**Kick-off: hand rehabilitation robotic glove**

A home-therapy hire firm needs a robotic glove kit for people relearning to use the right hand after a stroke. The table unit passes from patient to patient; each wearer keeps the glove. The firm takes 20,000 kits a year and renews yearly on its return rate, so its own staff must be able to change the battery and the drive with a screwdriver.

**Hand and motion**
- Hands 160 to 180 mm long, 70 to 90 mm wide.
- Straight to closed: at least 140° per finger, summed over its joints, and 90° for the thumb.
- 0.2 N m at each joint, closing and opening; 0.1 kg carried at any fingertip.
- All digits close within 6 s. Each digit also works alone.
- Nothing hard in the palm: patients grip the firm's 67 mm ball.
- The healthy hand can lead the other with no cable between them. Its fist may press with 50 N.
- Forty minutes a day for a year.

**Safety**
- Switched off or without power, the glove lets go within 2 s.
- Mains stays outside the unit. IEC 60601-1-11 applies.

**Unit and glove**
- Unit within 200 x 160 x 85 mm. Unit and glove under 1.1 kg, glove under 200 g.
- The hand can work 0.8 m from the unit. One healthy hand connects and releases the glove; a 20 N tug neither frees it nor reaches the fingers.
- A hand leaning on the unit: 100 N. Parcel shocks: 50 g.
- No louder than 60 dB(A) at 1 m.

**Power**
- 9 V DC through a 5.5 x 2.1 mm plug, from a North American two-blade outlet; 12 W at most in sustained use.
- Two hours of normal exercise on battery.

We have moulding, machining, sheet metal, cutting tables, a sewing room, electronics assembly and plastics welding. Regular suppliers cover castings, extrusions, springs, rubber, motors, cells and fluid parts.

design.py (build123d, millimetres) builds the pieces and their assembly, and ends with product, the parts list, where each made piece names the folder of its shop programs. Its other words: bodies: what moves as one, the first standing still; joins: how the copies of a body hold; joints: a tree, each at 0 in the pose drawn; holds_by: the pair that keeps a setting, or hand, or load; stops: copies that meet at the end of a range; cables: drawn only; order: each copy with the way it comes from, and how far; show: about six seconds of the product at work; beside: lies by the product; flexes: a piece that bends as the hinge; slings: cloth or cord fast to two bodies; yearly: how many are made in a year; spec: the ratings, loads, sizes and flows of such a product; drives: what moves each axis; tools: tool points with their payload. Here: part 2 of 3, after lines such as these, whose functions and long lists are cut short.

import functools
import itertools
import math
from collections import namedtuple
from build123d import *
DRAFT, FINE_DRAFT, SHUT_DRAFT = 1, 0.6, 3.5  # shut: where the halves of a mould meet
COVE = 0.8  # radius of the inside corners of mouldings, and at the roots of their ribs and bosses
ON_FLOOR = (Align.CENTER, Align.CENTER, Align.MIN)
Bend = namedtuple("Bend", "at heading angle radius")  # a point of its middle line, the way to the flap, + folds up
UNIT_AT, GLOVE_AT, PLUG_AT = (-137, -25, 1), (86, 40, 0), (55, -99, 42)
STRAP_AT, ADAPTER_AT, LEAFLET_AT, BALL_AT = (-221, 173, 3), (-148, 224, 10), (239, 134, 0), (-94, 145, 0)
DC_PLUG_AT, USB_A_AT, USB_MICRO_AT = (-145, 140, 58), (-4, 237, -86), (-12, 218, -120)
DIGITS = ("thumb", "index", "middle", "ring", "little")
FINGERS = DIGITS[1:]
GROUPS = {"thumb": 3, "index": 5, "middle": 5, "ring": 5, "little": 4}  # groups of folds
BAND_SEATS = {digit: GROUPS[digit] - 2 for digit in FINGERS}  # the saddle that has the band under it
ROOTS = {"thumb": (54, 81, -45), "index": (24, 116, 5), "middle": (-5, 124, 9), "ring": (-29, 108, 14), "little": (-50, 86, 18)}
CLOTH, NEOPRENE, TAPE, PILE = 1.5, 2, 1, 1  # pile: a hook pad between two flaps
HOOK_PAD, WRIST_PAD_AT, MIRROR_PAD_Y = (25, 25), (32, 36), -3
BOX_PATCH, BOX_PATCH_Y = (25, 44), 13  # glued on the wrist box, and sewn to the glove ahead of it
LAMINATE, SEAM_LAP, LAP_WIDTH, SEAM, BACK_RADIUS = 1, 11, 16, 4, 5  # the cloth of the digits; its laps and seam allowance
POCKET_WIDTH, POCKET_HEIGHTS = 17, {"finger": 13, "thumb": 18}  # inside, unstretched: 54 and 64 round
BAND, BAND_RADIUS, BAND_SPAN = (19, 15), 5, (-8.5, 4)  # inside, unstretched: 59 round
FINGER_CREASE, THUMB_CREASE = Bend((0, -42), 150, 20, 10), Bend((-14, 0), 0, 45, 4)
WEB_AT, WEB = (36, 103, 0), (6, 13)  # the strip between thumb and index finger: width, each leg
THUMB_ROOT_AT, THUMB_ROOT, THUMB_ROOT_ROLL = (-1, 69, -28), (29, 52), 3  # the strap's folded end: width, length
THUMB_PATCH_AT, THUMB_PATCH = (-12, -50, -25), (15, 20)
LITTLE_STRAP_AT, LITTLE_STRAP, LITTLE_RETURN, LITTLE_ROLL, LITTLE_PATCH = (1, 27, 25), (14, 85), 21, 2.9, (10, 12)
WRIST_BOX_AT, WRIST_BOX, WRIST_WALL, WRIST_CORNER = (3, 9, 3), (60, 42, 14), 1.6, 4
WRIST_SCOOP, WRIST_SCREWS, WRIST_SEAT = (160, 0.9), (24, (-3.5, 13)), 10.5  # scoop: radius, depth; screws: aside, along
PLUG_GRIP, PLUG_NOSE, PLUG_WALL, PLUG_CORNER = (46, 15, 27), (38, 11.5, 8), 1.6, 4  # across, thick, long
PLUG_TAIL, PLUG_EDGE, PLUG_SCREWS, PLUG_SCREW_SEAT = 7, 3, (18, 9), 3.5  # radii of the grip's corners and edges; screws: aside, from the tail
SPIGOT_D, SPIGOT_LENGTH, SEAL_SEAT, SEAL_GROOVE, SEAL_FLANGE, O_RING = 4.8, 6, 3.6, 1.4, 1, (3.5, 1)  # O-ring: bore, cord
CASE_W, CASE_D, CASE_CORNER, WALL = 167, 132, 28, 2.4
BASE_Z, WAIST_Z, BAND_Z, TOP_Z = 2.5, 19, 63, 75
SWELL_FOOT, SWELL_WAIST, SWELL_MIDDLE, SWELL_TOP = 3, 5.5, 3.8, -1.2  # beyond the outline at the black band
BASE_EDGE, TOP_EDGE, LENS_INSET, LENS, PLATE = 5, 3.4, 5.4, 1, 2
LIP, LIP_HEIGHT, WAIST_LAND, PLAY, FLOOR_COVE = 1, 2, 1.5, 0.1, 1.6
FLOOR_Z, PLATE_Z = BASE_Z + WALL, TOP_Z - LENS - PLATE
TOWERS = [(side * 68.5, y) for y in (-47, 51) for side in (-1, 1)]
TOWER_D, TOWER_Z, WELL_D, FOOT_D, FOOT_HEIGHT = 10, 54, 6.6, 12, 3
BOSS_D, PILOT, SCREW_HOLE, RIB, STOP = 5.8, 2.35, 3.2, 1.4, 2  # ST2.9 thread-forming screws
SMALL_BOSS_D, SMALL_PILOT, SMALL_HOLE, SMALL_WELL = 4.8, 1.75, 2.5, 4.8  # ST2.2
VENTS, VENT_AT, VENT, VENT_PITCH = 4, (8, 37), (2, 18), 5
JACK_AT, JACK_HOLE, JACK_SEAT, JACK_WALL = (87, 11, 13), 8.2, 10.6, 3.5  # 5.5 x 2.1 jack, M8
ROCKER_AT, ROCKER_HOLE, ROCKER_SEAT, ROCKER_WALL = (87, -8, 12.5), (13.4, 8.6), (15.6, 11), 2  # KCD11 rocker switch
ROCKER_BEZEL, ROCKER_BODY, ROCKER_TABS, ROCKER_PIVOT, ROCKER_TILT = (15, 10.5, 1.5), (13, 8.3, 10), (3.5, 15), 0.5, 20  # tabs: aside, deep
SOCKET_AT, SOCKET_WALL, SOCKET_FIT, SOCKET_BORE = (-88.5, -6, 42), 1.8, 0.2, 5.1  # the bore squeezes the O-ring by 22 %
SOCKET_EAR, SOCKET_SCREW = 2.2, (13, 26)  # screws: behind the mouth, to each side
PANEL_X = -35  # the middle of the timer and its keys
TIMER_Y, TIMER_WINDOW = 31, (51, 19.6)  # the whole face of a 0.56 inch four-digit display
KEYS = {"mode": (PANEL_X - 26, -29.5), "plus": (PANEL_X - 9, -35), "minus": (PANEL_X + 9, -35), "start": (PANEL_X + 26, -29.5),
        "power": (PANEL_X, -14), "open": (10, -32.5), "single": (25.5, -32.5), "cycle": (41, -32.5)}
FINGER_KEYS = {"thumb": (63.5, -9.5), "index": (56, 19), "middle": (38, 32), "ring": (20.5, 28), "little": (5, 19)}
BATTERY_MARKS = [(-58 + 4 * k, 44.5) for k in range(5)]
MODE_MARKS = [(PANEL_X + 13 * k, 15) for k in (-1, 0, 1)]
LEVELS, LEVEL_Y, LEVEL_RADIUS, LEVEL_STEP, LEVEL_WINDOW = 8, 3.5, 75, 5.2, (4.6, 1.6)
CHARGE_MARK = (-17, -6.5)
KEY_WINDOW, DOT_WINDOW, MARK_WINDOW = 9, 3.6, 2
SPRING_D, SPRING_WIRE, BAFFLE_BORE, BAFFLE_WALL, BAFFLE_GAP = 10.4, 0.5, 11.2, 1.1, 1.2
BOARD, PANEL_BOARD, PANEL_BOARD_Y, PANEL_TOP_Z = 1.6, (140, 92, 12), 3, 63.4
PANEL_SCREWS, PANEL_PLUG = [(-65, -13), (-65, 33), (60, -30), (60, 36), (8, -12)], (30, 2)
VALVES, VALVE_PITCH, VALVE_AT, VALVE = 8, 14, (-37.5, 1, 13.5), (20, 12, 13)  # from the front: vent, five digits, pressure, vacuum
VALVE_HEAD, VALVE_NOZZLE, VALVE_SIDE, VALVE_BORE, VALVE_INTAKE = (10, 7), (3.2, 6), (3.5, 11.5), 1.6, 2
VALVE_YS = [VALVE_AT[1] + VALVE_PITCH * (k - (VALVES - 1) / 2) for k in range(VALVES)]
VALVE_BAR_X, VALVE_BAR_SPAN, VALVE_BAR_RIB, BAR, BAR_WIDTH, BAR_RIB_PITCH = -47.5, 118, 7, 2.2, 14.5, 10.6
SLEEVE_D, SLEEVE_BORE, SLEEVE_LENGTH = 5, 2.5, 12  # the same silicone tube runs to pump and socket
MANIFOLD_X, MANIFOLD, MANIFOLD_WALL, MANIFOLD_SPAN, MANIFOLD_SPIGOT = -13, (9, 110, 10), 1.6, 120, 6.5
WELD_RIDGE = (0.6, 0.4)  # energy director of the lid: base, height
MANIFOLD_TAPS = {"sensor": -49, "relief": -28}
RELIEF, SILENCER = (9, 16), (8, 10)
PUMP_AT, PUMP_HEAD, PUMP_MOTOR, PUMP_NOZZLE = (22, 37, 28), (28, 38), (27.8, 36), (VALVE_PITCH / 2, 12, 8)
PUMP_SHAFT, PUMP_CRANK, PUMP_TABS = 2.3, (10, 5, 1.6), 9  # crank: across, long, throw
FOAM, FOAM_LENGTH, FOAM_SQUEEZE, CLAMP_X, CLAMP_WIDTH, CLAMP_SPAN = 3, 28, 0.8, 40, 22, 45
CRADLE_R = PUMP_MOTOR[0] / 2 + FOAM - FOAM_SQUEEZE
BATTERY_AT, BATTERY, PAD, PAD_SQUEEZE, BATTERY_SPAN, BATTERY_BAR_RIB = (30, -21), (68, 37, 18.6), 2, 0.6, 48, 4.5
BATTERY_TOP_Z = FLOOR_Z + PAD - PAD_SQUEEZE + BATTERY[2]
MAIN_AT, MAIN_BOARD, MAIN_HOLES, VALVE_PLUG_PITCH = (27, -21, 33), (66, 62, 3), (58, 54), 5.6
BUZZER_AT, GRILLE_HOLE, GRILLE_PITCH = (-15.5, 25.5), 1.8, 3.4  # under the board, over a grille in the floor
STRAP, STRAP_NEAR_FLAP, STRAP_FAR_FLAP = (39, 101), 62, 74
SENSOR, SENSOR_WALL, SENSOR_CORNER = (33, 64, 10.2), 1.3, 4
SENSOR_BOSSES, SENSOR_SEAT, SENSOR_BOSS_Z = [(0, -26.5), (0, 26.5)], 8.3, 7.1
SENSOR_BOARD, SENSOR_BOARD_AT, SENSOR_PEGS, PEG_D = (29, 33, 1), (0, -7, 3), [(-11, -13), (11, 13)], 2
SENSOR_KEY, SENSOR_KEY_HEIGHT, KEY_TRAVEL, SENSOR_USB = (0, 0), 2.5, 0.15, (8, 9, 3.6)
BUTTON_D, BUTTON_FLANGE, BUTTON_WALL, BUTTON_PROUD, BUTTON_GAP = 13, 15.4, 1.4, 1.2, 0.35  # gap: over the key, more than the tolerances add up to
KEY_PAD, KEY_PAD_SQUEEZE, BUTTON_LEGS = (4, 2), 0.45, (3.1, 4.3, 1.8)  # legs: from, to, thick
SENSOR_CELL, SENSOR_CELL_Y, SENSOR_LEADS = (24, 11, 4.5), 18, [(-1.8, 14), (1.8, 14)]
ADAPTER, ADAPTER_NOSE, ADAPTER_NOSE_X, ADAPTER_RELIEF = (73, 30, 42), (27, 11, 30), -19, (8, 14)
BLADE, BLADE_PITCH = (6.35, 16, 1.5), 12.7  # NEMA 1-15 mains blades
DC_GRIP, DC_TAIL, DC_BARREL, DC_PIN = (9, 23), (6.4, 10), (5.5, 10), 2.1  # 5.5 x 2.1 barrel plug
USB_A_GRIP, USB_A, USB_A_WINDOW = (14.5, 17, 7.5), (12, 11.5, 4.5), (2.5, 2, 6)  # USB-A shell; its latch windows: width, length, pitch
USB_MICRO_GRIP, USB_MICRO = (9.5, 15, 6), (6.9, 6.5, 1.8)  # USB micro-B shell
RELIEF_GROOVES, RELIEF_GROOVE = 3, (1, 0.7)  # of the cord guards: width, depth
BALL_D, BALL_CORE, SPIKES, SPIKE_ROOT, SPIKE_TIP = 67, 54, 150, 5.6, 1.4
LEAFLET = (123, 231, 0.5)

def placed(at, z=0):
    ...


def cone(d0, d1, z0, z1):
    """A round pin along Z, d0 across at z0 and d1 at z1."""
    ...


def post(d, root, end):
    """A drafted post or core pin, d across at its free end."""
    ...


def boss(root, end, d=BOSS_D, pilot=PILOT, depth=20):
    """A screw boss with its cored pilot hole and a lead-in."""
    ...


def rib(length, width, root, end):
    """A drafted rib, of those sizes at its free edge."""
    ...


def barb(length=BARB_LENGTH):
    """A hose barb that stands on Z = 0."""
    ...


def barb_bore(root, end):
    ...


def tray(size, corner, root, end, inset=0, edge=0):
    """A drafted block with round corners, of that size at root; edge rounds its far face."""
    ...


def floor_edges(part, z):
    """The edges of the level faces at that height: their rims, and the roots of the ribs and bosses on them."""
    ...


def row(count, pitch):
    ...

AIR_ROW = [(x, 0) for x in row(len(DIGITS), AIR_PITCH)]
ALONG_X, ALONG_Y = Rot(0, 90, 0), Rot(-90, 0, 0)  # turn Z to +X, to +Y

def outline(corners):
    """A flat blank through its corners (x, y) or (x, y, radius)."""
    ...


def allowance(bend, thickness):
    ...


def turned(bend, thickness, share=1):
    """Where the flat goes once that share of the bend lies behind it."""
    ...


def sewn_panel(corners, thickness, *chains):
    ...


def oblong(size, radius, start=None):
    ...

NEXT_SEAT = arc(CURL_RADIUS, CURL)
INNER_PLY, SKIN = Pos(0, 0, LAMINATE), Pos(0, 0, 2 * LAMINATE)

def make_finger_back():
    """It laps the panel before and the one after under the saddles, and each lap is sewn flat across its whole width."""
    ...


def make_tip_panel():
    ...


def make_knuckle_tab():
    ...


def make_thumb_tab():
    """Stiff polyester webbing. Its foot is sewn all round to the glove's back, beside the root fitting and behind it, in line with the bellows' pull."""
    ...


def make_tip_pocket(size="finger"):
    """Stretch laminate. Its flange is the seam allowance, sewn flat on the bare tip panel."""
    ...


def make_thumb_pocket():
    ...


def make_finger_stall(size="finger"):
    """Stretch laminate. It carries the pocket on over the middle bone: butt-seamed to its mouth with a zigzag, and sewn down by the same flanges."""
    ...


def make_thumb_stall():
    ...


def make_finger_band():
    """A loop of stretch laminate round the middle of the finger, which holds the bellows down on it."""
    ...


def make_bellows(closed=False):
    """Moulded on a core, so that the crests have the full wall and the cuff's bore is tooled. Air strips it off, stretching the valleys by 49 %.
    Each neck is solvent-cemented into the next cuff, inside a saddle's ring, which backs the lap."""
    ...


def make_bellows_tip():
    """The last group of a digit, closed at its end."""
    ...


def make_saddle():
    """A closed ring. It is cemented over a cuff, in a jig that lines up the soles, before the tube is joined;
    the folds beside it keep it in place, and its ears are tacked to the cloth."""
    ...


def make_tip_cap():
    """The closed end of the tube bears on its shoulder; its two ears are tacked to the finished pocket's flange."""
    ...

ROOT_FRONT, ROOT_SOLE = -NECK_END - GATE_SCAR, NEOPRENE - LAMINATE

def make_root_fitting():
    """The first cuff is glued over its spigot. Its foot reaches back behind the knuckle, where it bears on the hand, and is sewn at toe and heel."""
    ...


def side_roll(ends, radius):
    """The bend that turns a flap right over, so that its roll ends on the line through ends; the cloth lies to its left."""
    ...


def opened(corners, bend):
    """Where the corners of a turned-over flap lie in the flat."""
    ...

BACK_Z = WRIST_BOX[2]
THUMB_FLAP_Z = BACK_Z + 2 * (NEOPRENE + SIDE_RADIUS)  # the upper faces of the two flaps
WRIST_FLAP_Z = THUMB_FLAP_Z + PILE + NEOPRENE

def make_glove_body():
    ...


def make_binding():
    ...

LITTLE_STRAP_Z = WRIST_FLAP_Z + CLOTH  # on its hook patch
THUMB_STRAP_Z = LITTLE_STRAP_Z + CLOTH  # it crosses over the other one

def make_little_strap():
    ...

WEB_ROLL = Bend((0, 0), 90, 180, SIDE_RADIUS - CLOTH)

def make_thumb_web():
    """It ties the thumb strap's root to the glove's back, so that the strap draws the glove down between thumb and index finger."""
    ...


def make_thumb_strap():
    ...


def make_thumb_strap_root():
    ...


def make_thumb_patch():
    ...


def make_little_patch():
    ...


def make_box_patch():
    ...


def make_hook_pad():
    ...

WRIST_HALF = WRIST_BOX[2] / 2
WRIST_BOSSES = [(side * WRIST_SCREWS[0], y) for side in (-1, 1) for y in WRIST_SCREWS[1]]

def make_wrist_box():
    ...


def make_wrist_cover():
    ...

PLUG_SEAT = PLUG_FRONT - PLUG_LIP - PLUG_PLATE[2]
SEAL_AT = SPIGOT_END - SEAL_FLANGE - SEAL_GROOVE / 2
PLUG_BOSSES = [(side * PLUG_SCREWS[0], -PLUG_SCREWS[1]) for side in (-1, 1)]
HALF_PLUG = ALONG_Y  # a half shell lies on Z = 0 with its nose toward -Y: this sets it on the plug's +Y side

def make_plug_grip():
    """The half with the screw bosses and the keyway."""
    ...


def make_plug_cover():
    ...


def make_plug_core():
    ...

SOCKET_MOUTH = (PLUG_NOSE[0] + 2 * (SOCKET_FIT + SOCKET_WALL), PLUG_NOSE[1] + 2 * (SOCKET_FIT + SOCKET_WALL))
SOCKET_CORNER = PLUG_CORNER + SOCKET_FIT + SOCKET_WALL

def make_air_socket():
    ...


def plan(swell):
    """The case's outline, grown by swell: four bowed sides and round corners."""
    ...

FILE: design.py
def hull(levels, inset=0, edge=0):
    """A body through the outline at the levels (z, swell); edge rounds the last one."""
    with BuildPart() as body:
        loft([Pos(0, 0, z) * plan(round(swell - inset, 3)) for z, swell in levels], ruled=len(levels) == 2)
        if edge:
            fillet(body.faces().sort_by_distance((0, 0, levels[-1][0]))[0].edges(), edge)
    return body.part


def band(z0, z1, swell):
    return hull([(z0, swell), (z1, swell)])


BASE_LEVELS = [(WAIST_Z - WAIST_LAND, SWELL_WAIST), (BASE_Z, SWELL_FOOT)]
COVE_LEVELS = [(FLOOR_Z + FLOOR_COVE * up, SWELL_FOOT + 0.6 - FLOOR_COVE * inward) for up, inward in ((1, 0), (1 / 3, 1 / 3), (0, 1))]  # the wall curves into the floor
SHELL_LEVELS = [(WAIST_Z, SWELL_WAIST), ((WAIST_Z + BAND_Z) / 2, SWELL_MIDDLE), (BAND_Z, 0)]
TOP_LEVELS = [(BAND_Z, 0), ((BAND_Z + TOP_Z) / 2, 0.3 * SWELL_TOP), (TOP_Z, SWELL_TOP)]
VALVE_TOP_Z = VALVE_AT[2] + VALVE[2] / 2
MANIFOLD_Z = VALVE_AT[2] - MANIFOLD[2] / 2
VALVE_BAR_SCREWS = [(VALVE_BAR_X, VALVE_AT[1] + y) for y in row(2, VALVE_BAR_SPAN)]
MANIFOLD_SCREWS = [(MANIFOLD_X, VALVE_AT[1] + y) for y in row(2, MANIFOLD_SPAN)]
CLAMP_SCREWS = [(CLAMP_X, PUMP_AT[1] + y) for y in row(2, CLAMP_SPAN)]
BATTERY_SCREWS = [(BATTERY_AT[0], BATTERY_AT[1] + y) for y in row(2, BATTERY_SPAN)]
MAIN_SCREWS = [(MAIN_AT[0] + x, MAIN_AT[1] + y) for x in row(2, MAIN_HOLES[0]) for y in row(2, MAIN_HOLES[1])]
MANIFOLD_EAR_Z = MANIFOLD_Z + MANIFOLD[2] - BAR
ROCKER_PORT, JACK_PORT = (Pos(*at) * Rot(0, DRAFT, 0) * Rot(90, 90, 0) for at in (ROCKER_AT, JACK_AT))  # on their seats: X to the back, Z outward


def port_cutters(out=6):
    """Seats and holes of the rocker and the jack."""
    with BuildPart() as rocker:
        for amount, size in ((out, ROCKER_SEAT), (-ROCKER_WALL - 1, ROCKER_HOLE)):
            with BuildSketch():
                Rectangle(*size)
            extrude(amount=amount)
    return [ROCKER_PORT * rocker.part, JACK_PORT * (cone(JACK_SEAT, JACK_SEAT, 0, out) + cone(JACK_HOLE, JACK_HOLE, -JACK_WALL - 1, 0))]


def make_base():
    root = FLOOR_Z - 0.5
    with BuildPart() as pads:  # flat, behind the rocker and the jack
        for (x, y, _), wall, width in ((ROCKER_AT, ROCKER_WALL, ROCKER_SEAT[0] + 3), (JACK_AT, JACK_WALL, JACK_SEAT + 3)):
            with Locations((x - wall / 2, y)):
                add(rib(wall - 0.2, width, root, WAIST_Z - 0.2))
        add(hull([(WAIST_Z, SWELL_WAIST), (root, SWELL_FOOT)], WALL / 2), mode=Mode.INTERSECT)
    with BuildPart() as base:
        add([hull(BASE_LEVELS, edge=BASE_EDGE), band(WAIST_Z - WAIST_LAND, WAIST_Z, SWELL_WAIST)])
        add(band(WAIST_Z, WAIST_Z + LIP_HEIGHT, SWELL_WAIST - WALL + LIP))
        add(hull([BASE_LEVELS[0], COVE_LEVELS[0]], WALL), mode=Mode.SUBTRACT)
        add(hull(COVE_LEVELS, WALL), mode=Mode.SUBTRACT)
        add(band(WAIST_Z - WAIST_LAND, WAIST_Z + LIP_HEIGHT, SWELL_WAIST - WALL), mode=Mode.SUBTRACT)
        add(pads.part)
        add(port_cutters(), mode=Mode.SUBTRACT)
        floor_rim = floor_edges(base, FLOOR_Z)
        # Screw towers, their wells closed by the feet
        with Locations(TOWERS):
            add(post(TOWER_D, root, TOWER_Z + 1.5))
            add([post(WELL_D, BASE_Z, TOWER_Z - WALL), post(SCREW_HOLE, TOWER_Z, TOWER_Z - WALL)], mode=Mode.SUBTRACT)
            add(cone(BOSS_D + 1, BOSS_D + 2 * PLAY, TOWER_Z + 1.5, TOWER_Z), mode=Mode.SUBTRACT)
            add(post(FOOT_D + 0.4, BASE_Z, FOOT_HEIGHT), mode=Mode.SUBTRACT)
        for spots, top in ((VALVE_BAR_SCREWS, VALVE_TOP_Z), (MANIFOLD_SCREWS, MANIFOLD_EAR_Z), (CLAMP_SCREWS, PUMP_AT[2]),
                           (BATTERY_SCREWS, BATTERY_TOP_Z), (MAIN_SCREWS, MAIN_AT[2])):
            with Locations(spots):
                add(boss(root, top))
        # Valve rack: two sleepers, a rib between neighbours and a stop behind
        x, y, z = VALVE_AT
        with Locations([(VALVE_BAR_X + dx, y) for dx in (-6, 6)]):
            add(rib(RIB, VALVES * VALVE_PITCH, root, z - VALVE[2] / 2))
        with Locations([(VALVE_BAR_X, y + dy) for dy in row(VALVES + 1, VALVE_PITCH)]):
            add(rib(VALVE[0] - 4, RIB, root, z))
        with Locations((x - VALVE[0] - RIB / 2 - 0.2, y)):
            add(rib(RIB, (VALVES - 1) * VALVE_PITCH, root, z - 4.5))
        # Battery pocket: buttressed sides, and a stop at each end
        x, y = BATTERY_AT
        for length, width in ((16, RIB), (RIB, 7)):
            with Locations([(x + dx, y + dy) for dx in row(2, 24) for dy in row(2, BATTERY[1] + width + 0.6)]):
                add(rib(length, width, root, WAIST_Z))
        with Locations([(x + dx, y) for dx in row(2, BATTERY[0] + STOP + 0.6)]):
            add(rib(STOP, 30, root, FLOOR_Z + 6))
        # Pump cradle
        x, y, z = PUMP_AT
        with Locations([(CLAMP_X + dx, y) for dx in row(2, CLAMP_WIDTH - RIB)]):
            add(rib(RIB, 2 * CRADLE_R + 3, root, z - 5))
        with Locations((CLAMP_X, y, z)):
            Cylinder(CRADLE_R, FOAM_LENGTH, rotation=(0, 90, 0), mode=Mode.SUBTRACT)
        # A stop on each side of the pump's head, tied by two sleepers that stay clear of it
        middle, underside = x - PUMP_HEAD[0] / 2, z - PUMP_HEAD[1] / 2
        with Locations([(middle + dx, y) for dx in row(2, PUMP_HEAD[0] + STOP + 1)]):
            add(rib(STOP, 26, root, underside + 3))
        with Locations([(middle, y + dy) for dy in row(2, VENT[1] + 4)]):
            add(rib(PUMP_HEAD[0] + STOP, RIB, root, underside - 1))
        fillet(floor_edges(base, FLOOR_Z) - floor_rim, COVE)
        # The pump breathes and the buzzer sounds through the floor
        with BuildSketch(Plane.XY.offset(BASE_Z)):
            with Locations([(VENT_AT[0] + dx, VENT_AT[1]) for dx in row(VENTS, VENT_PITCH)]):
                SlotOverall(VENT[1], VENT[0], rotation=90)
            with Locations((MAIN_AT[0] + BUZZER_AT[0], MAIN_AT[1] + BUZZER_AT[1] + 1.5)):
                Circle(GRILLE_HOLE / 2)
                with PolarLocations(GRILLE_PITCH, 6):
                    Circle(GRILLE_HOLE / 2)
        extrude(amount=WALL, mode=Mode.SUBTRACT)
    return base.part


SOCKET = Pos(*SOCKET_AT) * Rot(90, 90, 0)
SOCKET_SCREWS = [(SOCKET_AT[0] + SOCKET_SCREW[0], SOCKET_AT[1] + y) for y in row(2, 2 * SOCKET_SCREW[1])]
SOCKET_BOSS_Z = SOCKET_AT[2] + SOCKET_EAR / 2 + 0.1


def socket_cutter(out=3):
    with BuildPart() as cutter:
        with BuildSketch(Plane(SOCKET).offset(-out)):
            RectangleRounded(SOCKET_MOUTH[0] + 2 * PLAY, SOCKET_MOUTH[1] + 2 * PLAY, SOCKET_CORNER + PLAY)
        extrude(amount=out + 7)
    return cutter.part


def make_wall_shell():
    with BuildPart() as webs:  # of the socket's bosses
        with Locations([(x - 8, y) for x, y in SOCKET_SCREWS]):
            add(rib(12, WALL - 0.6, BAND_Z, SOCKET_BOSS_Z))
        add(hull(SHELL_LEVELS, WALL / 2), mode=Mode.INTERSECT)
    with BuildPart() as shell:
        add(hull(SHELL_LEVELS))
        add(band(BAND_Z, BAND_Z + LIP_HEIGHT, LIP - WALL))
        add([hull(SHELL_LEVELS, WALL), band(BAND_Z, BAND_Z + LIP_HEIGHT, -WALL)], mode=Mode.SUBTRACT)
        add(band(WAIST_Z, WAIST_Z + LIP_HEIGHT + PLAY, SWELL_WAIST - WALL + LIP + PLAY), mode=Mode.SUBTRACT)
        add(webs.part)
        with Locations(SOCKET_SCREWS):
            add(boss(BAND_Z, SOCKET_BOSS_Z, depth=18))
        add(socket_cutter(), mode=Mode.SUBTRACT)
    return shell.part


LEVEL_MARKS = [Pos(PANEL_X, LEVEL_Y + LEVEL_RADIUS) * Rot(0, 0, a) * Pos(0, -LEVEL_RADIUS) for a in row(LEVELS, LEVEL_STEP)]
ALL_KEYS = {**KEYS, **FINGER_KEYS}


def windows():
    """Where the lights shine through the top frame."""
    with BuildSketch() as holes:
        with Locations((PANEL_X, TIMER_Y)):
            RectangleRounded(*TIMER_WINDOW, 1)
        with Locations(LEVEL_MARKS):
            SlotOverall(*LEVEL_WINDOW)
        for spots, d in (([*KEYS.values()], KEY_WINDOW), ([*FINGER_KEYS.values(), *MODE_MARKS], DOT_WINDOW), ([*BATTERY_MARKS, CHARGE_MARK], MARK_WINDOW)):
            with Locations(spots):
                Circle(d / 2)
    return holes.sketch


def make_top_frame():
    root, rim = PLATE_Z + 0.5, PANEL_TOP_Z + BAFFLE_GAP
    with BuildPart() as top:
        add(hull(TOP_LEVELS, edge=TOP_EDGE))
        add(hull([TOP_LEVELS[0], (PLATE_Z, SWELL_TOP + 0.3)], WALL, 1), mode=Mode.SUBTRACT)
        add(band(BAND_Z, BAND_Z + LIP_HEIGHT + PLAY, LIP - WALL + PLAY), mode=Mode.SUBTRACT)
        add(band(TOP_Z - LENS, TOP_Z, PLAY - LENS_INSET), mode=Mode.SUBTRACT)
        for spots, end in ((TOWERS, TOWER_Z), (PANEL_SCREWS, PANEL_TOP_Z)):
            with Locations(spots):
                add(boss(root + 0.5, end))
        # A light baffle round every lamp; those of the keys also guide the touch springs
        baffles = (([*ALL_KEYS.values()], BAFFLE_BORE), ([*MODE_MARKS, CHARGE_MARK], DOT_WINDOW + 1), (BATTERY_MARKS, MARK_WINDOW + 0.6), (LEVEL_MARKS, LEVEL_WINDOW[0] + 0.6))
        for spots, bore in baffles:
            with Locations(spots):
                add(post(bore + 2 * BAFFLE_WALL + 0.2, root, rim))
                add(post(bore, rim, PLATE_Z), mode=Mode.SUBTRACT)
        extrude(Pos(0, 0, PLATE_Z) * windows(), PLATE, mode=Mode.SUBTRACT)
    return top.part


def make_lens():
    """Its back is printed black, clear over the timer and with white diffusing ink over each lamp, so that the marks glow at the surface."""
    with BuildPart() as lens:
        extrude(plan(-LENS_INSET), LENS, dir=(0, 0, 1))
    return lens.part


def bare_board(size, thickness, holes, d, y=0):
    with BuildPart() as board:
        with BuildSketch():
            with Locations((0, y)):
                RectangleRounded(*size)
            with Locations(holes):
                Circle(d / 2, mode=Mode.SUBTRACT)
        extrude(amount=thickness)
    return board.part


MAIN_BOARD_HOLES = [(x - MAIN_AT[0], y - MAIN_AT[1]) for x, y in MAIN_SCREWS]


def make_main_board():
    return bare_board(MAIN_BOARD, BOARD, MAIN_BOARD_HOLES, SCREW_HOLE)


def make_panel_board():
    return bare_board(PANEL_BOARD, BOARD, PANEL_SCREWS, SCREW_HOLE, PANEL_BOARD_Y)


# ================================================================ what holds the pump, valves and battery
def hold_down(span, rib_height):
    """A bar along Y with a screw at each end and a rib along each edge."""
    with BuildPart() as bar:
        add(tray((BAR_WIDTH, span + 8), 3, 0, BAR))
        rim = floor_edges(bar, BAR)
        with Locations([(x, 0) for x in row(2, BAR_RIB_PITCH)]):
            add(rib(RIB, span, 1, BAR + rib_height))
        fillet(floor_edges(bar, BAR) - rim, COVE)
        with Locations([(0, y, BAR) for y in row(2, span)]):
            Hole(SCREW_HOLE / 2)
    return bar.part


def make_valve_bar():
    return hold_down(VALVE_BAR_SPAN, VALVE_BAR_RIB)


def make_battery_bar():
    return hold_down(BATTERY_SPAN, BATTERY_BAR_RIB)


def make_pump_clamp():
    with BuildPart() as clamp:
        Cylinder(CRADLE_R + BAR, CLAMP_WIDTH, rotation=(0, 90, 0))
        add(tray((CLAMP_WIDTH, CLAMP_SPAN + 8), 3, 0, BAR))
        add(tray((CLAMP_WIDTH, CLAMP_SPAN + 8), 3, 0, CRADLE_R + 2 * BAR), mode=Mode.INTERSECT)
        Cylinder(CRADLE_R, 2 * CLAMP_WIDTH, rotation=(0, 90, 0), mode=Mode.SUBTRACT)
        with Locations([(0, y, BAR) for y in row(2, CLAMP_SPAN)]):
            Hole(SCREW_HOLE / 2)
    return clamp.part


SLEEVE_ROLL = Bend((0, 0), 90, 356, PUMP_MOTOR[0] / 2)
SLEEVE_GIRTH = allowance(SLEEVE_ROLL, FOAM)


def make_pump_sleeve():
    with BuildPart() as sleeve:
        with BuildSketch(Plane.XZ):
            Rectangle(FOAM_LENGTH, FOAM, align=(Align.CENTER, Align.MIN))
        revolve(axis=Axis((0, 0, FOAM + SLEEVE_ROLL.radius), (1, 0, 0)), revolution_arc=SLEEVE_ROLL.angle)
    return sleeve.part


PAD_BLANK = oblong((BATTERY[0] - 4, BATTERY[1] - 4), 3)


def make_battery_pad():
    return sewn_panel(PAD_BLANK, PAD)


# ================================================================ air parts: the manifold's rim lies on Z = 0
SPIGOTS = [Pos(-MANIFOLD[0] / 2, y, -MANIFOLD[2] / 2) * Rot(0, -90, 0) for y in row(VALVES, VALVE_PITCH)]
MANIFOLD_CORNER = 3


def make_manifold():
    with BuildPart() as manifold:
        add(tray(MANIFOLD, MANIFOLD_CORNER, 0, -MANIFOLD[2], edge=COVE + MANIFOLD_WALL))
        add(tray((MANIFOLD[0] - 1, MANIFOLD_SPAN + 8), MANIFOLD_CORNER, 0, -BAR))
        with Locations(SPIGOTS):
            add(post(VALVE_NOZZLE[0] + 0.2, -0.5, MANIFOLD_SPIGOT))
            add(barb_bore(MANIFOLD_SPIGOT, -MANIFOLD_WALL - 0.5), mode=Mode.SUBTRACT)
        add(tray(MANIFOLD, MANIFOLD_CORNER, 0, MANIFOLD_WALL - MANIFOLD[2], MANIFOLD_WALL, COVE), mode=Mode.SUBTRACT)
        with Locations([(0, y) for y in row(2, MANIFOLD_SPAN)]):
            Hole(SCREW_HOLE / 2)
    return manifold.part


def make_manifold_lid():
    """It stands on its energy director, which the horn melts into the manifold's rim."""
    base, height = WELD_RIDGE
    with BuildPart() as lid:
        for side, mode in ((-1, Mode.ADD), (1, Mode.SUBTRACT)):
            for z, width in ((0, base), (-height, base / 4)):
                with BuildSketch(Plane.XY.offset(z)):
                    inset = (MANIFOLD_WALL + side * width) / 2
                    RectangleRounded(MANIFOLD[0] - 2 * inset, MANIFOLD[1] - 2 * inset, MANIFOLD_CORNER - inset)
            loft(ruled=True, mode=mode)
        add(tray(MANIFOLD, MANIFOLD_CORNER, 0, MANIFOLD_WALL))
        add(tray(MANIFOLD, MANIFOLD_CORNER, 0, -1.2, MANIFOLD_WALL + PLAY))
        with Locations([(0, y) for y in MANIFOLD_TAPS.values()]):
            add(post(VALVE_NOZZLE[0] + 0.2, 1, MANIFOLD_WALL + MANIFOLD_SPIGOT))
            add(barb_bore(-1.2, MANIFOLD_WALL + MANIFOLD_SPIGOT), mode=Mode.SUBTRACT)
    return lid.part


def make_sleeve():
    with BuildPart() as sleeve:
        with BuildSketch():
            Circle(SLEEVE_D / 2)
            Circle(SLEEVE_BORE / 2, mode=Mode.SUBTRACT)
        extrude(amount=SLEEVE_LENGTH)
    return sleeve.part


def make_valve(vent=VALVE_NOZZLE[1]):
    """Solenoid valve along X. Upward: the port to its digit, the pump or the open air; in front: to the manifold; behind: a three-port valve's vent, of that length."""
    length, width, height = VALVE
    nozzle, reach = VALVE_NOZZLE
    with BuildPart() as valve:
        with Locations((-length / 2, 0)):
            Box(length, width, height)
            Box(length - 2.4, width, height - 2.4, mode=Mode.SUBTRACT)
            Cylinder(height / 2 - 1.4, length - 1, rotation=(0, 90, 0))
        add(ALONG_X * cone(VALVE_HEAD[0], VALVE_HEAD[0], 0, VALVE_HEAD[1]))
        add(ALONG_X * cone(nozzle, nozzle, -length - vent, VALVE_HEAD[1] + reach))
        with Locations((VALVE_SIDE[0], 0)):
            Cylinder(nozzle / 2, VALVE_SIDE[1], align=ON_FLOOR)
            Cylinder(VALVE_BORE / 2, VALVE_SIDE[1], align=ON_FLOOR, mode=Mode.SUBTRACT)
        add(ALONG_X * cone(VALVE_BORE + 0.2, VALVE_BORE + 0.2, -2 * length * bool(vent), length), mode=Mode.SUBTRACT)
    return valve.part


def make_two_port_valve():
    return make_valve(vent=0)


def make_vacuum_valve():
    return make_valve(vent=VALVE_INTAKE)


def make_relief_valve():
    (d, height), (nozzle, reach) = RELIEF, VALVE_NOZZLE
    with BuildPart() as relief:
        Cylinder(d / 2, height, align=ON_FLOOR)
        chamfer(relief.edges().filter_by(GeomType.CIRCLE), 0.8)
        add(cone(nozzle, nozzle, 0, 0.5 - reach))
        add([cone(VALVE_BORE, VALVE_BORE, -reach, 3), cone(3, 3, height - 2, height)], mode=Mode.SUBTRACT)
    return relief.part


def make_silencer():
    with BuildPart() as silencer:
        Cylinder(SILENCER[0] / 2, SILENCER[1], align=ON_FLOOR)
        fillet(silencer.edges().sort_by(Axis.Z)[-1], 2)
        Cylinder(VALVE_NOZZLE[0] / 2 - 0.05, SILENCER[1] - 2, align=ON_FLOOR, mode=Mode.SUBTRACT)
    return silencer.part


# The pump lies along X, with the face between head and motor on X = 0
def make_pump_head():
    length, side = PUMP_HEAD
    aside, up, reach = PUMP_NOZZLE
    with BuildPart() as head:
        with BuildSketch(Plane.YZ):
            RectangleRounded(side, side, 7)
        extrude(amount=-length)
        with BuildSketch(Plane.YZ.offset(-0.6 * length), Plane.YZ.offset(-0.8 * length)):  # seams of diaphragm and valve plate
            RectangleRounded(side + 2, side + 2, 8)
            RectangleRounded(side - 1, side - 1, 6.5, mode=Mode.SUBTRACT)
        extrude(amount=1, mode=Mode.SUBTRACT)
        add(ALONG_X * cone(2 * PUMP_CRANK[0], 2 * PUMP_CRANK[0], -PUMP_CRANK[1] - 6, 0), mode=Mode.SUBTRACT)
        with Locations([Pos(-length, y, up) * Rot(0, -90, 0) for y in (-aside, aside)]):
            add(barb(reach))
            add(barb_bore(-5, reach), mode=Mode.SUBTRACT)
    return head.part


def make_pump_motor():
    d, length = PUMP_MOTOR
    with BuildPart() as motor:
        add(ALONG_X * cone(d, d, 0, length))
        chamfer(motor.edges().filter_by(GeomType.CIRCLE), 1)
        add(ALONG_X * cone(9, 9, length, length + 2.5))
        with Locations([(length + 2, y) for y in (-PUMP_TABS, PUMP_TABS)]):
            Box(4, 0.5, 2.5)
        add(ALONG_X * cone(PUMP_SHAFT + 0.06, PUMP_SHAFT + 0.06, 0, length), mode=Mode.SUBTRACT)
    return motor.part


def make_pump_rotor():
    d, length, throw = PUMP_CRANK
    with BuildPart() as rotor:
        add(ALONG_X * cone(PUMP_SHAFT, PUMP_SHAFT, -length - 2, PUMP_MOTOR[1] - 0.1))
        add(Pos(0, 0, throw) * ALONG_X * cone(d, d, -length - 1, -0.1))
    return rotor.part


def make_battery():
    length, width, height = BATTERY
    with BuildPart() as pack:
        with BuildSketch(Plane.YZ):
            with Locations((0, height / 2)):
                SlotOverall(width, height)
        extrude(amount=length / 2, both=True)
        fillet(pack.faces().filter_by(Axis.X).edges(), 1)
    return pack.part


def make_touch_spring():
    with BuildPart() as spring:
        with BuildSketch():
            Circle(SPRING_D / 2)
            Circle(SPRING_D / 2 - SPRING_WIRE, mode=Mode.SUBTRACT)
        extrude(amount=PLATE_Z - PANEL_TOP_Z)
    return spring.part


# ================================================================ catalogue parts
def tapping_screw(d, length):
    head, high = 1.9 * d, 0.83 * d
    with BuildPart() as screw:
        with BuildSketch(Plane.XZ):
            Polygon((0, -length), (0.1 * d, -length), (d / 2, 0.8 * d - length), (d / 2, 0), (head / 2, 0), (head / 2, 0.58 * high), (0.33 * head, high), (0, high), align=None)
        revolve(axis=Axis.Z)
        with BuildSketch(Plane.XY.offset(high)):
            Rectangle(0.55 * head, 0.12 * head)
            Rectangle(0.12 * head, 0.55 * head)
        extrude(amount=-0.54 * high, mode=Mode.SUBTRACT)
    return screw.part


def make_screw():
    return tapping_screw(2.9, 9.5)


def make_small_screw():
    return tapping_screw(2.2, 6.5)


def make_foot():
    return cone(FOOT_D, FOOT_D - 1.6, 0, -FOOT_HEIGHT)


def make_o_ring():
    bore, cord = O_RING
    with BuildPart() as ring:
        Torus((bore + cord) / 2, cord / 2)
    return ring.part


def make_rocker_switch():
    hanging, (aside, deep) = (Align.CENTER, Align.CENTER, Align.MAX), ROCKER_TABS
    with BuildPart() as switch:
        Box(*ROCKER_BEZEL, align=ON_FLOOR)
        Box(*ROCKER_BODY, align=hanging)
        with BuildSketch(Plane.XZ):  # spring wings, which catch behind the wall
            wing, end, z = ROCKER_HOLE[0] / 2 + 0.5, ROCKER_BODY[0] / 2, -ROCKER_WALL - 0.2
            Polygon((-wing, z), (-end, z - 5), (end, z - 5), (wing, z), align=None)
        extrude(amount=2, both=True)
        with Locations([(x, 0) for x in (-aside, aside)]):
            Box(0.6, 3.7, deep, align=hanging)
        Box(11.4, 7.2, 10, mode=Mode.SUBTRACT)
        with Locations((0, 0, ROCKER_PIVOT)):
            Cylinder(0.63, 9, rotation=(90, 0, 0), mode=Mode.SUBTRACT)
    return switch.part


def make_rocker():
    with BuildPart() as rocker:
        with BuildSketch(Plane.XZ):
            Polygon((0, 2.6), (-4.2, 3.5), (-5.4, 1), (-5.3, -1), (5.3, -1), (5.4, 1), (4.2, 3.5), rotation=ROCKER_TILT, align=None)
        extrude(amount=3.5, both=True)
        Cylinder(0.6, 8.8, rotation=(90, 0, 0))
    return rocker.part


def make_jack():
    with BuildPart() as jack:
        add([cone(10, 10, 0, 2), cone(8, 8, -8, 0), cone(6.5, 6.5, -13, -8)])
        add(cone(DC_BARREL[0] + 0.2, DC_BARREL[0] + 0.2, -8, 2), mode=Mode.SUBTRACT)
        add(cone(2, 2, -8, 1))
    return jack.part


def make_jack_nut():
    with BuildPart() as nut:
        with BuildSketch():
            RegularPolygon(13 / 2, 6, major_radius=False)
            Circle(4, mode=Mode.SUBTRACT)
        extrude(amount=4)
    return nut.part


# ================================================================ mirror strap: a band folded round its sensor
def strap_roll(way, radius):
    x, y = way * STRAP[0] / 2, way * STRAP[1] / 2
    return side_roll(((x, y), (-x, y)), radius)


BUTTON_Z, BUTTON_SKIRT_Z = SENSOR[2] + BUTTON_PROUD, SENSOR[2] - SENSOR_WALL - BUTTON_WALL
NEAR_ROLL, FAR_ROLL = strap_roll(-1, BUTTON_Z / 2), strap_roll(1, (BUTTON_Z + NEOPRENE + PILE) / 2)
STRAP_BLANK = [*opened([(x, STRAP_NEAR_FLAP - STRAP[1] / 2, 6) for x in row(2, STRAP[0])], NEAR_ROLL),
               *opened([(-x, STRAP[1] / 2 - STRAP_FAR_FLAP, STRAP[0] / 2 - 4) for x in row(2, STRAP[0])], FAR_ROLL)]
SENSOR_RIM = SENSOR[2] - SENSOR_WALL
SENSOR_POSTS = [(SENSOR_BOARD_AT[0] + x, SENSOR_BOARD_AT[1] + y) for x, y in SENSOR_PEGS]
SENSOR_BOARD_TOP = SENSOR_BOARD_AT[2] + SENSOR_BOARD[2]
KEY_PAD_Z = SENSOR_BOARD_TOP + SENSOR_KEY_HEIGHT + BUTTON_GAP
BUTTON_TRAVEL = BUTTON_GAP + KEY_TRAVEL + KEY_PAD_SQUEEZE
BUTTON_AT = (SENSOR_BOARD_AT[0] + SENSOR_KEY[0], SENSOR_BOARD_AT[1] + SENSOR_KEY[1])


def make_mirror_strap():
    return sewn_panel(STRAP_BLANK, NEOPRENE, [NEAR_ROLL], [FAR_ROLL])


def usb_cutter(out=2):
    y, width, height = SENSOR_USB
    with BuildPart() as cutter:
        with BuildSketch(Plane.YZ.offset(SENSOR[0] / 2 - SENSOR_WALL - 0.6)):
            with Locations((SENSOR_BOARD_AT[1] - y, SENSOR_BOARD_TOP + height / 2 - 0.4)):
                RectangleRounded(width, height, 1)
        extrude(amount=SENSOR_WALL + out)
    return cutter.part


def make_sensor_case():
    with BuildPart() as case:
        add(tray(SENSOR, SENSOR_CORNER, SENSOR_RIM, 0, edge=COVE + SENSOR_WALL))
        add(tray(SENSOR, SENSOR_CORNER, SENSOR_RIM, SENSOR_WALL, SENSOR_WALL), mode=Mode.SUBTRACT)
        with Locations(SENSOR_POSTS):
            add([post(PEG_D + 1.6, 1, SENSOR_BOARD_AT[2]), post(PEG_D, 1, SENSOR_BOARD_TOP + 1)])
        with Locations(SENSOR_BOARD_AT[:2]):
            add(rib(SENSOR_BOARD[0] - 10, 1, 1, SENSOR_BOARD_AT[2]))
        with Locations(SENSOR_BOSSES):
            add(boss(SENSOR_WALL - 0.5, SENSOR_BOSS_Z, SMALL_BOSS_D, SMALL_PILOT))
        fillet(case.faces().filter_by(Plane.XY).sort_by_distance((0, 0, SENSOR_WALL))[0].edges(), COVE)
        add(usb_cutter(), mode=Mode.SUBTRACT)
    return case.part


def make_sensor_lid():
    with BuildPart() as lid:
        add(tray(SENSOR, SENSOR_CORNER, SENSOR_RIM, SENSOR[2], edge=0.8))
        add(tray(SENSOR, SENSOR_CORNER, SENSOR_RIM, SENSOR_RIM - 1, SENSOR_WALL + PLAY))
        add(tray(SENSOR, SENSOR_CORNER, SENSOR_RIM - 1, SENSOR_RIM, 2 * SENSOR_WALL), mode=Mode.SUBTRACT)
        with Locations((*BUTTON_AT, SENSOR[2])):
            Hole(BUTTON_D / 2 + PLAY)
        with Locations(SENSOR_POSTS):
            add(boss(SENSOR_RIM + 0.5, SENSOR_BOARD_TOP, PEG_D + 2.2, PEG_D + 0.2))
        with Locations(SENSOR_BOSSES):
            add(post(SMALL_WELL + 2.2, SENSOR_RIM + 0.5, SENSOR_BOSS_Z))
            add([post(SMALL_WELL, SENSOR[2], SENSOR_SEAT), post(SMALL_HOLE, SENSOR_BOSS_Z, SENSOR_SEAT)], mode=Mode.SUBTRACT)
    return lid.part

def make_sensor_button():
    """The strap is worn round the healthy hand, this button outward in the palm: the closing fingers press it, and the key's spring pushes it back.
    Four legs land on the board and take the fist; the key gets only what the rubber pad passes on, about 7 N."""
    inner, outer, thick = BUTTON_LEGS
    with BuildPart() as button:
        add([cone(BUTTON_D, BUTTON_D, SENSOR_RIM, BUTTON_Z), cone(BUTTON_FLANGE, BUTTON_FLANGE, BUTTON_SKIRT_Z, SENSOR_RIM)])
        fillet(button.edges().sort_by(Axis.Z)[-1], 0.6)
        add(post(BUTTON_D - 2 * BUTTON_WALL, BUTTON_SKIRT_Z, BUTTON_Z - BUTTON_WALL), mode=Mode.SUBTRACT)
        add(post(KEY_PAD[0], BUTTON_Z - 1, KEY_PAD_Z + KEY_PAD[1]))
        with PolarLocations((inner + outer) / 2, 4):
            add(rib(outer - inner, thick, BUTTON_Z - 1, SENSOR_BOARD_TOP + BUTTON_TRAVEL))
        with PolarLocations(outer + 0.4, 4):  # webs to the skirt
            add(rib(BUTTON_WALL + 0.4, BUTTON_WALL, BUTTON_Z - 1, SENSOR_RIM))
    return button.part


def make_key_pad():
    with BuildPart() as pad:
        Cylinder(KEY_PAD[0] / 2, KEY_PAD[1], align=ON_FLOOR)
    return pad.part


def make_sensor_board():
    return bare_board((*SENSOR_BOARD[:2], 2), SENSOR_BOARD[2], SENSOR_PEGS, PEG_D + 0.2)


def make_sensor_cell():
    with BuildPart() as cell:
        Box(*SENSOR_CELL, align=ON_FLOOR)
        fillet(cell.edges().filter_by(Axis.X), 1.2)
    return cell.part


# ================================================================ accessories; plugs point along +Y
def cord_guard(d0, d1, length):
    """A tapered, ribbed sleeve that stands on Z = 0."""
    (width, depth), pitch = RELIEF_GROOVE, length / (RELIEF_GROOVES + 1)
    with BuildPart() as guard:
        with BuildSketch(Plane.XZ):
            Polygon((0, -1), (d0 / 2, -1), (d1 / 2, length), (0, length), align=None)
            with Locations([((d0 + (d1 - d0) * k * pitch / length) / 2, k * pitch) for k in range(1, RELIEF_GROOVES + 1)]):
                Rectangle(2 * depth, width, mode=Mode.SUBTRACT)
        revolve(axis=Axis.Z)
    return guard.part


def make_adapter():
    length, depth, height = ADAPTER
    with BuildPart() as adapter:
        Box(*ADAPTER, align=ON_FLOOR)
        fillet(adapter.edges(), 2.5)
        with BuildSketch(Plane.XZ):  # the seam of its two shells
            with Locations((0, height / 2)):
                Rectangle(length + 2, height + 2)
                RectangleRounded(length - 0.8, height - 0.8, 2.1, mode=Mode.SUBTRACT)
        extrude(amount=0.6, mode=Mode.SUBTRACT)
        with BuildSketch(Plane.XZ.offset(depth / 2)):
            with Locations((ADAPTER_NOSE_X, height / 2)):
                RectangleRounded(ADAPTER_NOSE[0], ADAPTER_NOSE[2], 5)
        extrude(amount=ADAPTER_NOSE[1], taper=8)
        add(Pos(length / 2, 0, height / 2) * ALONG_X * cord_guard(ADAPTER_RELIEF[0], 5.5, ADAPTER_RELIEF[1]))
    return adapter.part


def make_mains_blade():
    with BuildPart() as blade:
        with BuildSketch():
            add(outline([(-BLADE[0] / 2, 0), (-BLADE[0] / 2, -BLADE[1], 2), (BLADE[0] / 2, -BLADE[1], 2), (BLADE[0] / 2, 0)]))
            with Locations((0, 4.2 - BLADE[1])):
                Circle(1.6, mode=Mode.SUBTRACT)
        extrude(amount=BLADE[2] / 2, both=True)
    return blade.part


def make_dc_plug():
    (d, length), (tail, reach) = DC_GRIP, DC_TAIL
    with BuildPart() as plug:
        add(ALONG_Y * cone(d, d, -length, 0))
        chamfer(plug.edges().filter_by(GeomType.CIRCLE), 0.7)
        add(Pos(0, -length) * Rot(90, 0, 0) * cord_guard(tail, tail - 1.4, reach))
    return plug.part


def make_dc_barrel():
    with BuildPart() as barrel:
        add(ALONG_Y * cone(DC_BARREL[0], DC_BARREL[0], 0, DC_BARREL[1]))
        add(ALONG_Y * cone(DC_PIN, DC_PIN, 1, DC_BARREL[1]), mode=Mode.SUBTRACT)
    return barrel.part


def usb_grip(size):
    with BuildPart() as grip:
        Box(*size, align=(Align.CENTER, Align.MAX, Align.CENTER))
        fillet(grip.edges().filter_by(Axis.Y), 2)
        add(ALONG_Y * cone(5, 4, -size[1], -size[1] - 4))
    return grip.part


def usb_shell(size):
    with BuildPart() as shell:
        Box(*size, align=(Align.CENTER, Align.MIN, Align.CENTER))
        with Locations((0, 1, size[2] / 5)):
            Box(size[0] - 0.8, size[1], size[2] / 3, align=(Align.CENTER, Align.MIN, Align.CENTER), mode=Mode.SUBTRACT)
    return shell.part


def make_usb_a_plug():
    return usb_grip(USB_A_GRIP)


def make_usb_a_shell():
    width, length, pitch = USB_A_WINDOW
    with BuildPart() as shell:
        add(usb_shell(USB_A))
        with Locations([(x, USB_A[1] / 2, USB_A[2] / 2) for x in row(2, pitch)]):
            Box(width, length, USB_A[2] / 2, mode=Mode.SUBTRACT)
    return shell.part


def make_usb_micro_plug():
    return usb_grip(USB_MICRO_GRIP)


def make_usb_micro_shell():
    return usb_shell(USB_MICRO)


def make_ball():
    golden = 180 * (3 - math.sqrt(5))
    spike = cone(SPIKE_ROOT, SPIKE_TIP, BALL_CORE / 2 - 0.5, BALL_D / 2)
    with BuildPart() as ball:
        Sphere(BALL_CORE / 2)
        with Locations([Rot(0, 0, golden * k) * Rot(0, math.degrees(math.acos(1 - (2 * k + 1) / SPIKES)), 0) for k in range(SPIKES)]):
            add(spike)
    return ball.part


LEAFLET_BLANK = oblong(LEAFLET, 0.5)


def make_leaflet():
    return sewn_panel(LEAFLET_BLANK, LEAFLET[2])


# ================================================================ where everything lies
UNIT, GLOVE, MIRROR = placed(UNIT_AT), placed(GLOVE_AT), placed(STRAP_AT)
WRIST = GLOVE * placed(WRIST_BOX_AT, WRIST_HALF)
PLUG = placed(PLUG_AT, PLUG_GRIP[0] / 2) * ALONG_Y * Rot(0, 0, 90)
PLUG_COVER = PLUG * Rot(0, 0, 180) * HALF_PLUG
THUMB_STRAP_PLACE, LITTLE_STRAP_PLACE = GLOVE * placed(THUMB_ROOT_AT), GLOVE * placed(LITTLE_STRAP_AT)
THUMB_PATCH_PLACE = THUMB_STRAP_PLACE * placed(THUMB_PATCH_AT, WRIST_FLAP_Z)
LITTLE_PATCH_PLACE = LITTLE_STRAP_PLACE * Pos(0, LITTLE_PATCH[1] / 2 + 2, WRIST_FLAP_Z)
WEB_PLACE = GLOVE * placed(WEB_AT, BACK_Z + NEOPRENE) * Pos(0, allowance(WEB_ROLL, CLOTH) / 2)
PUMP, MAIN, PANEL = UNIT * Pos(*PUMP_AT), UNIT * Pos(*MAIN_AT), UNIT * Pos(0, 0, PANEL_TOP_Z - BOARD)
MANIFOLD_PLACE = UNIT * Pos(MANIFOLD_X, VALVE_AT[1], MANIFOLD_Z + MANIFOLD[2])
VALVE_PLACES = [UNIT * Pos(VALVE_AT[0], y, VALVE_AT[2]) for y in VALVE_YS]
LID_PLACE = MANIFOLD_PLACE * Pos(0, 0, WELD_RIDGE[1])
RELIEF_SLEEVE = LID_PLACE * Pos(0, MANIFOLD_TAPS["relief"], MANIFOLD_WALL + 0.5)
ROCKER, JACK = UNIT * ROCKER_PORT, UNIT * JACK_PORT
SENSOR_PLACE = MIRROR * Pos(0, 0, NEOPRENE)
ADAPTER_PLACE, DC_PLUG = placed(ADAPTER_AT), placed(DC_PLUG_AT, DC_GRIP[0] / 2)
USB_A_PLUG, USB_MICRO_PLUG = placed(USB_A_AT, USB_A_GRIP[2] / 2), placed(USB_MICRO_AT, USB_MICRO_GRIP[2] / 2)
FLIP = Rot(180, 0, 0)
HOOK_PADS = [GLOVE * Pos(*WRIST_PAD_AT, THUMB_FLAP_Z), MIRROR * Pos(0, MIRROR_PAD_Y, BUTTON_Z + 2 * NEOPRENE)]
SMALL_SCREWS = [*(WRIST * Pos(*at, WRIST_SEAT - WRIST_HALF) for at in WRIST_BOSSES), *(SENSOR_PLACE * Pos(*at, SENSOR_SEAT) for at in SENSOR_BOSSES),
                *(PLUG_COVER * Pos(*at, PLUG_SCREW_SEAT) for at in PLUG_BOSSES)]
SCREWS = {
    "valve bar": [UNIT * Pos(*at, VALVE_TOP_Z + BAR) for at in VALVE_BAR_SCREWS],
    "manifold": [UNIT * Pos(*at, MANIFOLD_EAR_Z + BAR) for at in MANIFOLD_SCREWS],
    "pump": [UNIT * Pos(*at, PUMP_AT[2] + BAR) for at in CLAMP_SCREWS],
    "battery": [UNIT * Pos(*at, BATTERY_TOP_Z + BAR) for at in BATTERY_SCREWS],
    "main board": [UNIT * Pos(*at, MAIN_AT[2] + BOARD) for at in MAIN_SCREWS],
    "socket": [UNIT * Pos(*at, SOCKET_BOSS_Z - SOCKET_EAR - 0.2) * FLIP for at in SOCKET_SCREWS],
    "panel": [PANEL * Pos(*at) * FLIP for at in PANEL_SCREWS],
    "case": [UNIT * Pos(*at, TOWER_Z - WALL) * FLIP for at in TOWERS],
}


def tab_place(digit):
    """The digit's tab lies on the glove's back (the thumb's outside it), so that its raised end comes over the digit's root."""
    crease, z = (THUMB_CREASE, BACK_Z - NEOPRENE) if digit == "thumb" else (FINGER_CREASE, BACK_Z + NEOPRENE)
    end = turned(crease, NEOPRENE)
    return GLOVE * placed(ROOTS[digit], z) * Pos(-end.position.X, -end.position.Y), end


def seats(digit):
    """The places of root fitting, saddles and tip cap."""
    tab, end = tab_place(digit)
    chain = [tab * end * Pos(0, 0, ROOT_SOLE)]
    for _ in range(GROUPS[digit]):
        chain.append(chain[-1] * NEXT_SEAT)
    return chain


def band_place(digit):
    return SEATS[digit][BAND_SEATS[digit]] * SKIN * Pos(0, sum(BAND_SPAN) / 2, BAND[1] + 2 * LAMINATE) * FLIP


def stall_place(digit, size):
    return SEATS[digit][-2] * SKIN * Pos(0, 0, POCKET_HEIGHTS[size] + LAMINATE) * Rot(0, 180, 0)


SEATS = {digit: seats(digit) for digit in DIGITS}
FOLD_GROUPS = [(digit, k) for digit in DIGITS for k in range(GROUPS[digit])]
SADDLES = [(digit, k) for digit, k in FOLD_GROUPS if k]
OPEN_GROUPS = [(digit, k - 1) for digit, k in SADDLES]

if __name__ == "__main__":
    screw, small_screw, foot, spring, o_ring = make_screw(), make_small_screw(), make_foot(), make_touch_spring(), make_o_ring()
    sleeve, blade, tab, hook_pad = make_sleeve(), make_mains_blade(), make_knuckle_tab(), make_hook_pad()
    bellows, saddle, cap, root = make_bellows(), make_saddle(), make_tip_cap(), make_root_fitting()
    back, tip, pocket, ball = make_finger_back(), make_tip_panel(), make_tip_pocket(), make_ball()
    bellows_tip, stall, finger_band, two_port_valve = make_bellows_tip(), make_finger_stall(), make_finger_band(), make_two_port_valve()
    assembly = Compound(children=[
        UNIT * make_base(),  # Base-1
        UNIT * make_wall_shell(),  # Wall shell-1
        UNIT * make_top_frame(),  # Top frame-1
        UNIT * Pos(0, 0, TOP_Z - LENS) * make_lens(),  # Lens-1
        *[UNIT * Pos(*at, FOOT_HEIGHT) * foot for at in TOWERS],  # Foot
        *[place * screw for places in SCREWS.values() for place in places],  # Screw
        PANEL * make_panel_board(),  # Panel board-1
        *[UNIT * Pos(*at, PANEL_TOP_Z) * spring for at in ALL_KEYS.values()],  # Touch spring
        MAIN * make_main_board(),  # Main board-1
        ROCKER * make_rocker_switch(),  # Rocker switch-1
        ROCKER * Pos(0, 0, ROCKER_PIVOT) * make_rocker(),  # Rocker-1
        JACK * make_jack(),  # DC jack-1
        JACK * Pos(0, 0, -JACK_WALL) * FLIP * make_jack_nut(),  # Jack nut-1
        UNIT * Pos(*BATTERY_AT, FLOOR_Z) * make_battery_pad(),  # Battery pad-1
        UNIT * Pos(*BATTERY_AT, BATTERY_TOP_Z - BATTERY[2]) * make_battery(),  # Battery pack-1
        UNIT * Pos(*BATTERY_AT, BATTERY_TOP_Z) * make_battery_bar(),  # Battery bar-1
        PUMP * make_pump_head(),  # Pump head-1
        PUMP * make_pump_motor(),  # Pump motor-1
        PUMP * make_pump_rotor(),  # Pump rotor-1
        UNIT * Pos(CLAMP_X, *PUMP_AT[1:]) * Pos(0, 0, -SLEEVE_ROLL.radius - FOAM) * make_pump_sleeve(),  # Pump sleeve-1
        UNIT * Pos(CLAMP_X, *PUMP_AT[1:]) * make_pump_clamp(),  # Pump clamp-1
        VALVE_PLACES[0] * two_port_valve,  # Vent valve-1
        *[place * two_port_valve for place in VALVE_PLACES[1:-2]],  # Finger valve
        VALVE_PLACES[-2] * make_valve(),  # Pressure valve-1
        VALVE_PLACES[-1] * make_vacuum_valve(),  # Vacuum valve-1
        UNIT * Pos(VALVE_BAR_X, VALVE_AT[1], VALVE_TOP_Z) * make_valve_bar(),  # Valve bar-1
        *[place * Pos(VALVE_HEAD[1] + 0.5, 0) * ALONG_X * sleeve for place in VALVE_PLACES],  # Sleeve
        RELIEF_SLEEVE * sleeve,  # Sleeve-9
        MANIFOLD_PLACE * make_manifold(),  # Manifold-1
        LID_PLACE * make_manifold_lid(),  # Manifold lid-1
        RELIEF_SLEEVE * Pos(0, 0, SLEEVE_LENGTH) * make_relief_valve(),  # Relief valve-1
        VALVE_PLACES[-2] * Pos(-VALVE[0] - 1, 0) * Rot(0, -90, 0) * make_silencer(),  # Silencer-1
        UNIT * SOCKET * make_air_socket(),  # Air socket-1
        GLOVE * Pos(0, 0, BACK_Z) * make_glove_body(),  # Glove body-1
        GLOVE * Pos(0, 0, WRIST_FLAP_Z) * make_binding(),  # Binding-1
        THUMB_STRAP_PLACE * Pos(0, 0, THUMB_FLAP_Z) * make_thumb_strap_root(),  # Thumb strap root-1
        THUMB_STRAP_PLACE * Pos(0, 0, THUMB_STRAP_Z) * make_thumb_strap(),  # Thumb strap-1
        THUMB_PATCH_PLACE * make_thumb_patch(),  # Thumb hook patch-1
        LITTLE_STRAP_PLACE * Pos(0, 0, LITTLE_STRAP_Z) * make_little_strap(),  # Little strap-1
        LITTLE_PATCH_PLACE * make_little_patch(),  # Little hook patch-1
        tab_place("thumb")[0] * make_thumb_tab(),  # Thumb tab-1
        *[tab_place(digit)[0] * tab for digit in DIGITS[1:]],  # Knuckle tab
        *[SEATS[digit][0] * root for digit in DIGITS],  # Root fitting
        *[SEATS[digit][k] * bellows for digit, k in OPEN_GROUPS],  # Bellows
        *[SEATS[digit][-2] * bellows_tip for digit in DIGITS],  # Bellows tip
        *[SEATS[digit][0] * INNER_PLY * back for digit in DIGITS],  # Knuckle back
        *[SEATS[digit][k] * INNER_PLY * back for digit, k in SADDLES],  # Finger back
        *[SEATS[digit][k] * saddle for digit, k in SADDLES],  # Saddle
        *[SEATS[digit][-1] * cap for digit in DIGITS],  # Fingertip cap
        *[SEATS[digit][-1] * INNER_PLY * tip for digit in DIGITS],  # Tip panel
        *[SEATS[digit][-1] * SKIN * pocket for digit in FINGERS],  # Finger pocket
        *[stall_place(digit, "finger") * stall for digit in FINGERS],  # Finger stall
        *[band_place(digit) * finger_band for digit in FINGERS],  # Finger band
        SEATS["thumb"][-1] * SKIN * make_thumb_pocket(),  # Thumb pocket-1
        stall_place("thumb", "thumb") * make_thumb_stall(),  # Thumb stall-1
        WEB_PLACE * make_thumb_web(),  # Thumb web-1
        WRIST * Pos(0, BOX_PATCH_Y, WRIST_HALF - PILE) * make_box_patch(),  # Box patch-1
        WRIST * make_wrist_box(),  # Wrist box-1
        WRIST * make_wrist_cover(),  # Wrist cover-1
        *[place * small_screw for place in SMALL_SCREWS],  # Small screw
        *[place * hook_pad for place in HOOK_PADS],  # Hook pad
        PLUG * HALF_PLUG * make_plug_grip(),  # Plug grip-1
        PLUG_COVER * make_plug_cover(),  # Plug cover-1
        PLUG * Pos(0, 0, PLUG_SEAT) * make_plug_core(),  # Plug core-1
        *[PLUG * Pos(*at, PLUG_SEAT + SEAL_AT) * o_ring for at in AIR_ROW],  # O-ring
        MIRROR * make_mirror_strap(),  # Mirror strap-1
        SENSOR_PLACE * make_sensor_case(),  # Sensor case-1
        SENSOR_PLACE * make_sensor_lid(),  # Sensor lid-1
        SENSOR_PLACE * Pos(*BUTTON_AT) * make_sensor_button(),  # Sensor button-1
        SENSOR_PLACE * Pos(*BUTTON_AT, KEY_PAD_Z) * make_key_pad(),  # Key pad-1
        SENSOR_PLACE * Pos(*SENSOR_BOARD_AT) * make_sensor_board(),  # Sensor board-1
        SENSOR_PLACE * Pos(0, SENSOR_CELL_Y, SENSOR_WALL) * make_sensor_cell(),  # Sensor cell-1
        ADAPTER_PLACE * make_adapter(),  # Adapter-1
        *[ADAPTER_PLACE * Pos(ADAPTER_NOSE_X, -ADAPTER[1] / 2 - ADAPTER_NOSE[1], ADAPTER[2] / 2 + z) * blade for z in row(2, BLADE_PITCH)],  # Mains blade
        DC_PLUG * make_dc_plug(),  # DC plug-1
        DC_PLUG * make_dc_barrel(),  # DC barrel-1
        USB_A_PLUG * make_usb_a_plug(),  # USB-A plug-1
        USB_A_PLUG * make_usb_a_shell(),  # USB-A shell-1
        USB_MICRO_PLUG * make_usb_micro_plug(),  # Micro USB plug-1
        USB_MICRO_PLUG * make_usb_micro_shell(),  # Micro USB shell-1
        placed(BALL_AT, -ball.bounding_box().min.Z) * ball,  # Spiked ball-1
        placed(LEAFLET_AT) * make_leaflet(),  # Leaflet-1
    ])


# ================================================================ names, joints and the order of assembly
def spot(place, x=0, y=0, z=0):
    return [round(v, 3) for v in (place * Pos(x, y, z)).position]


def way(place, x=0, y=0, z=0):
    return [round(v, 5) for v in ((place * Pos(x, y, z)).position - place.position).normalized()]


def copies(name, count, first=1):
    return [f"{name}-{k}" for k in range(first, first + count)]


def screws(what):
    before = list(SCREWS)[:list(SCREWS).index(what)]
    return copies("Screw", len(SCREWS[what]), 1 + sum(len(SCREWS[other]) for other in before))


def on_digit(name, digit):
    return f"{name}-{DIGITS.index(digit) + 1}"
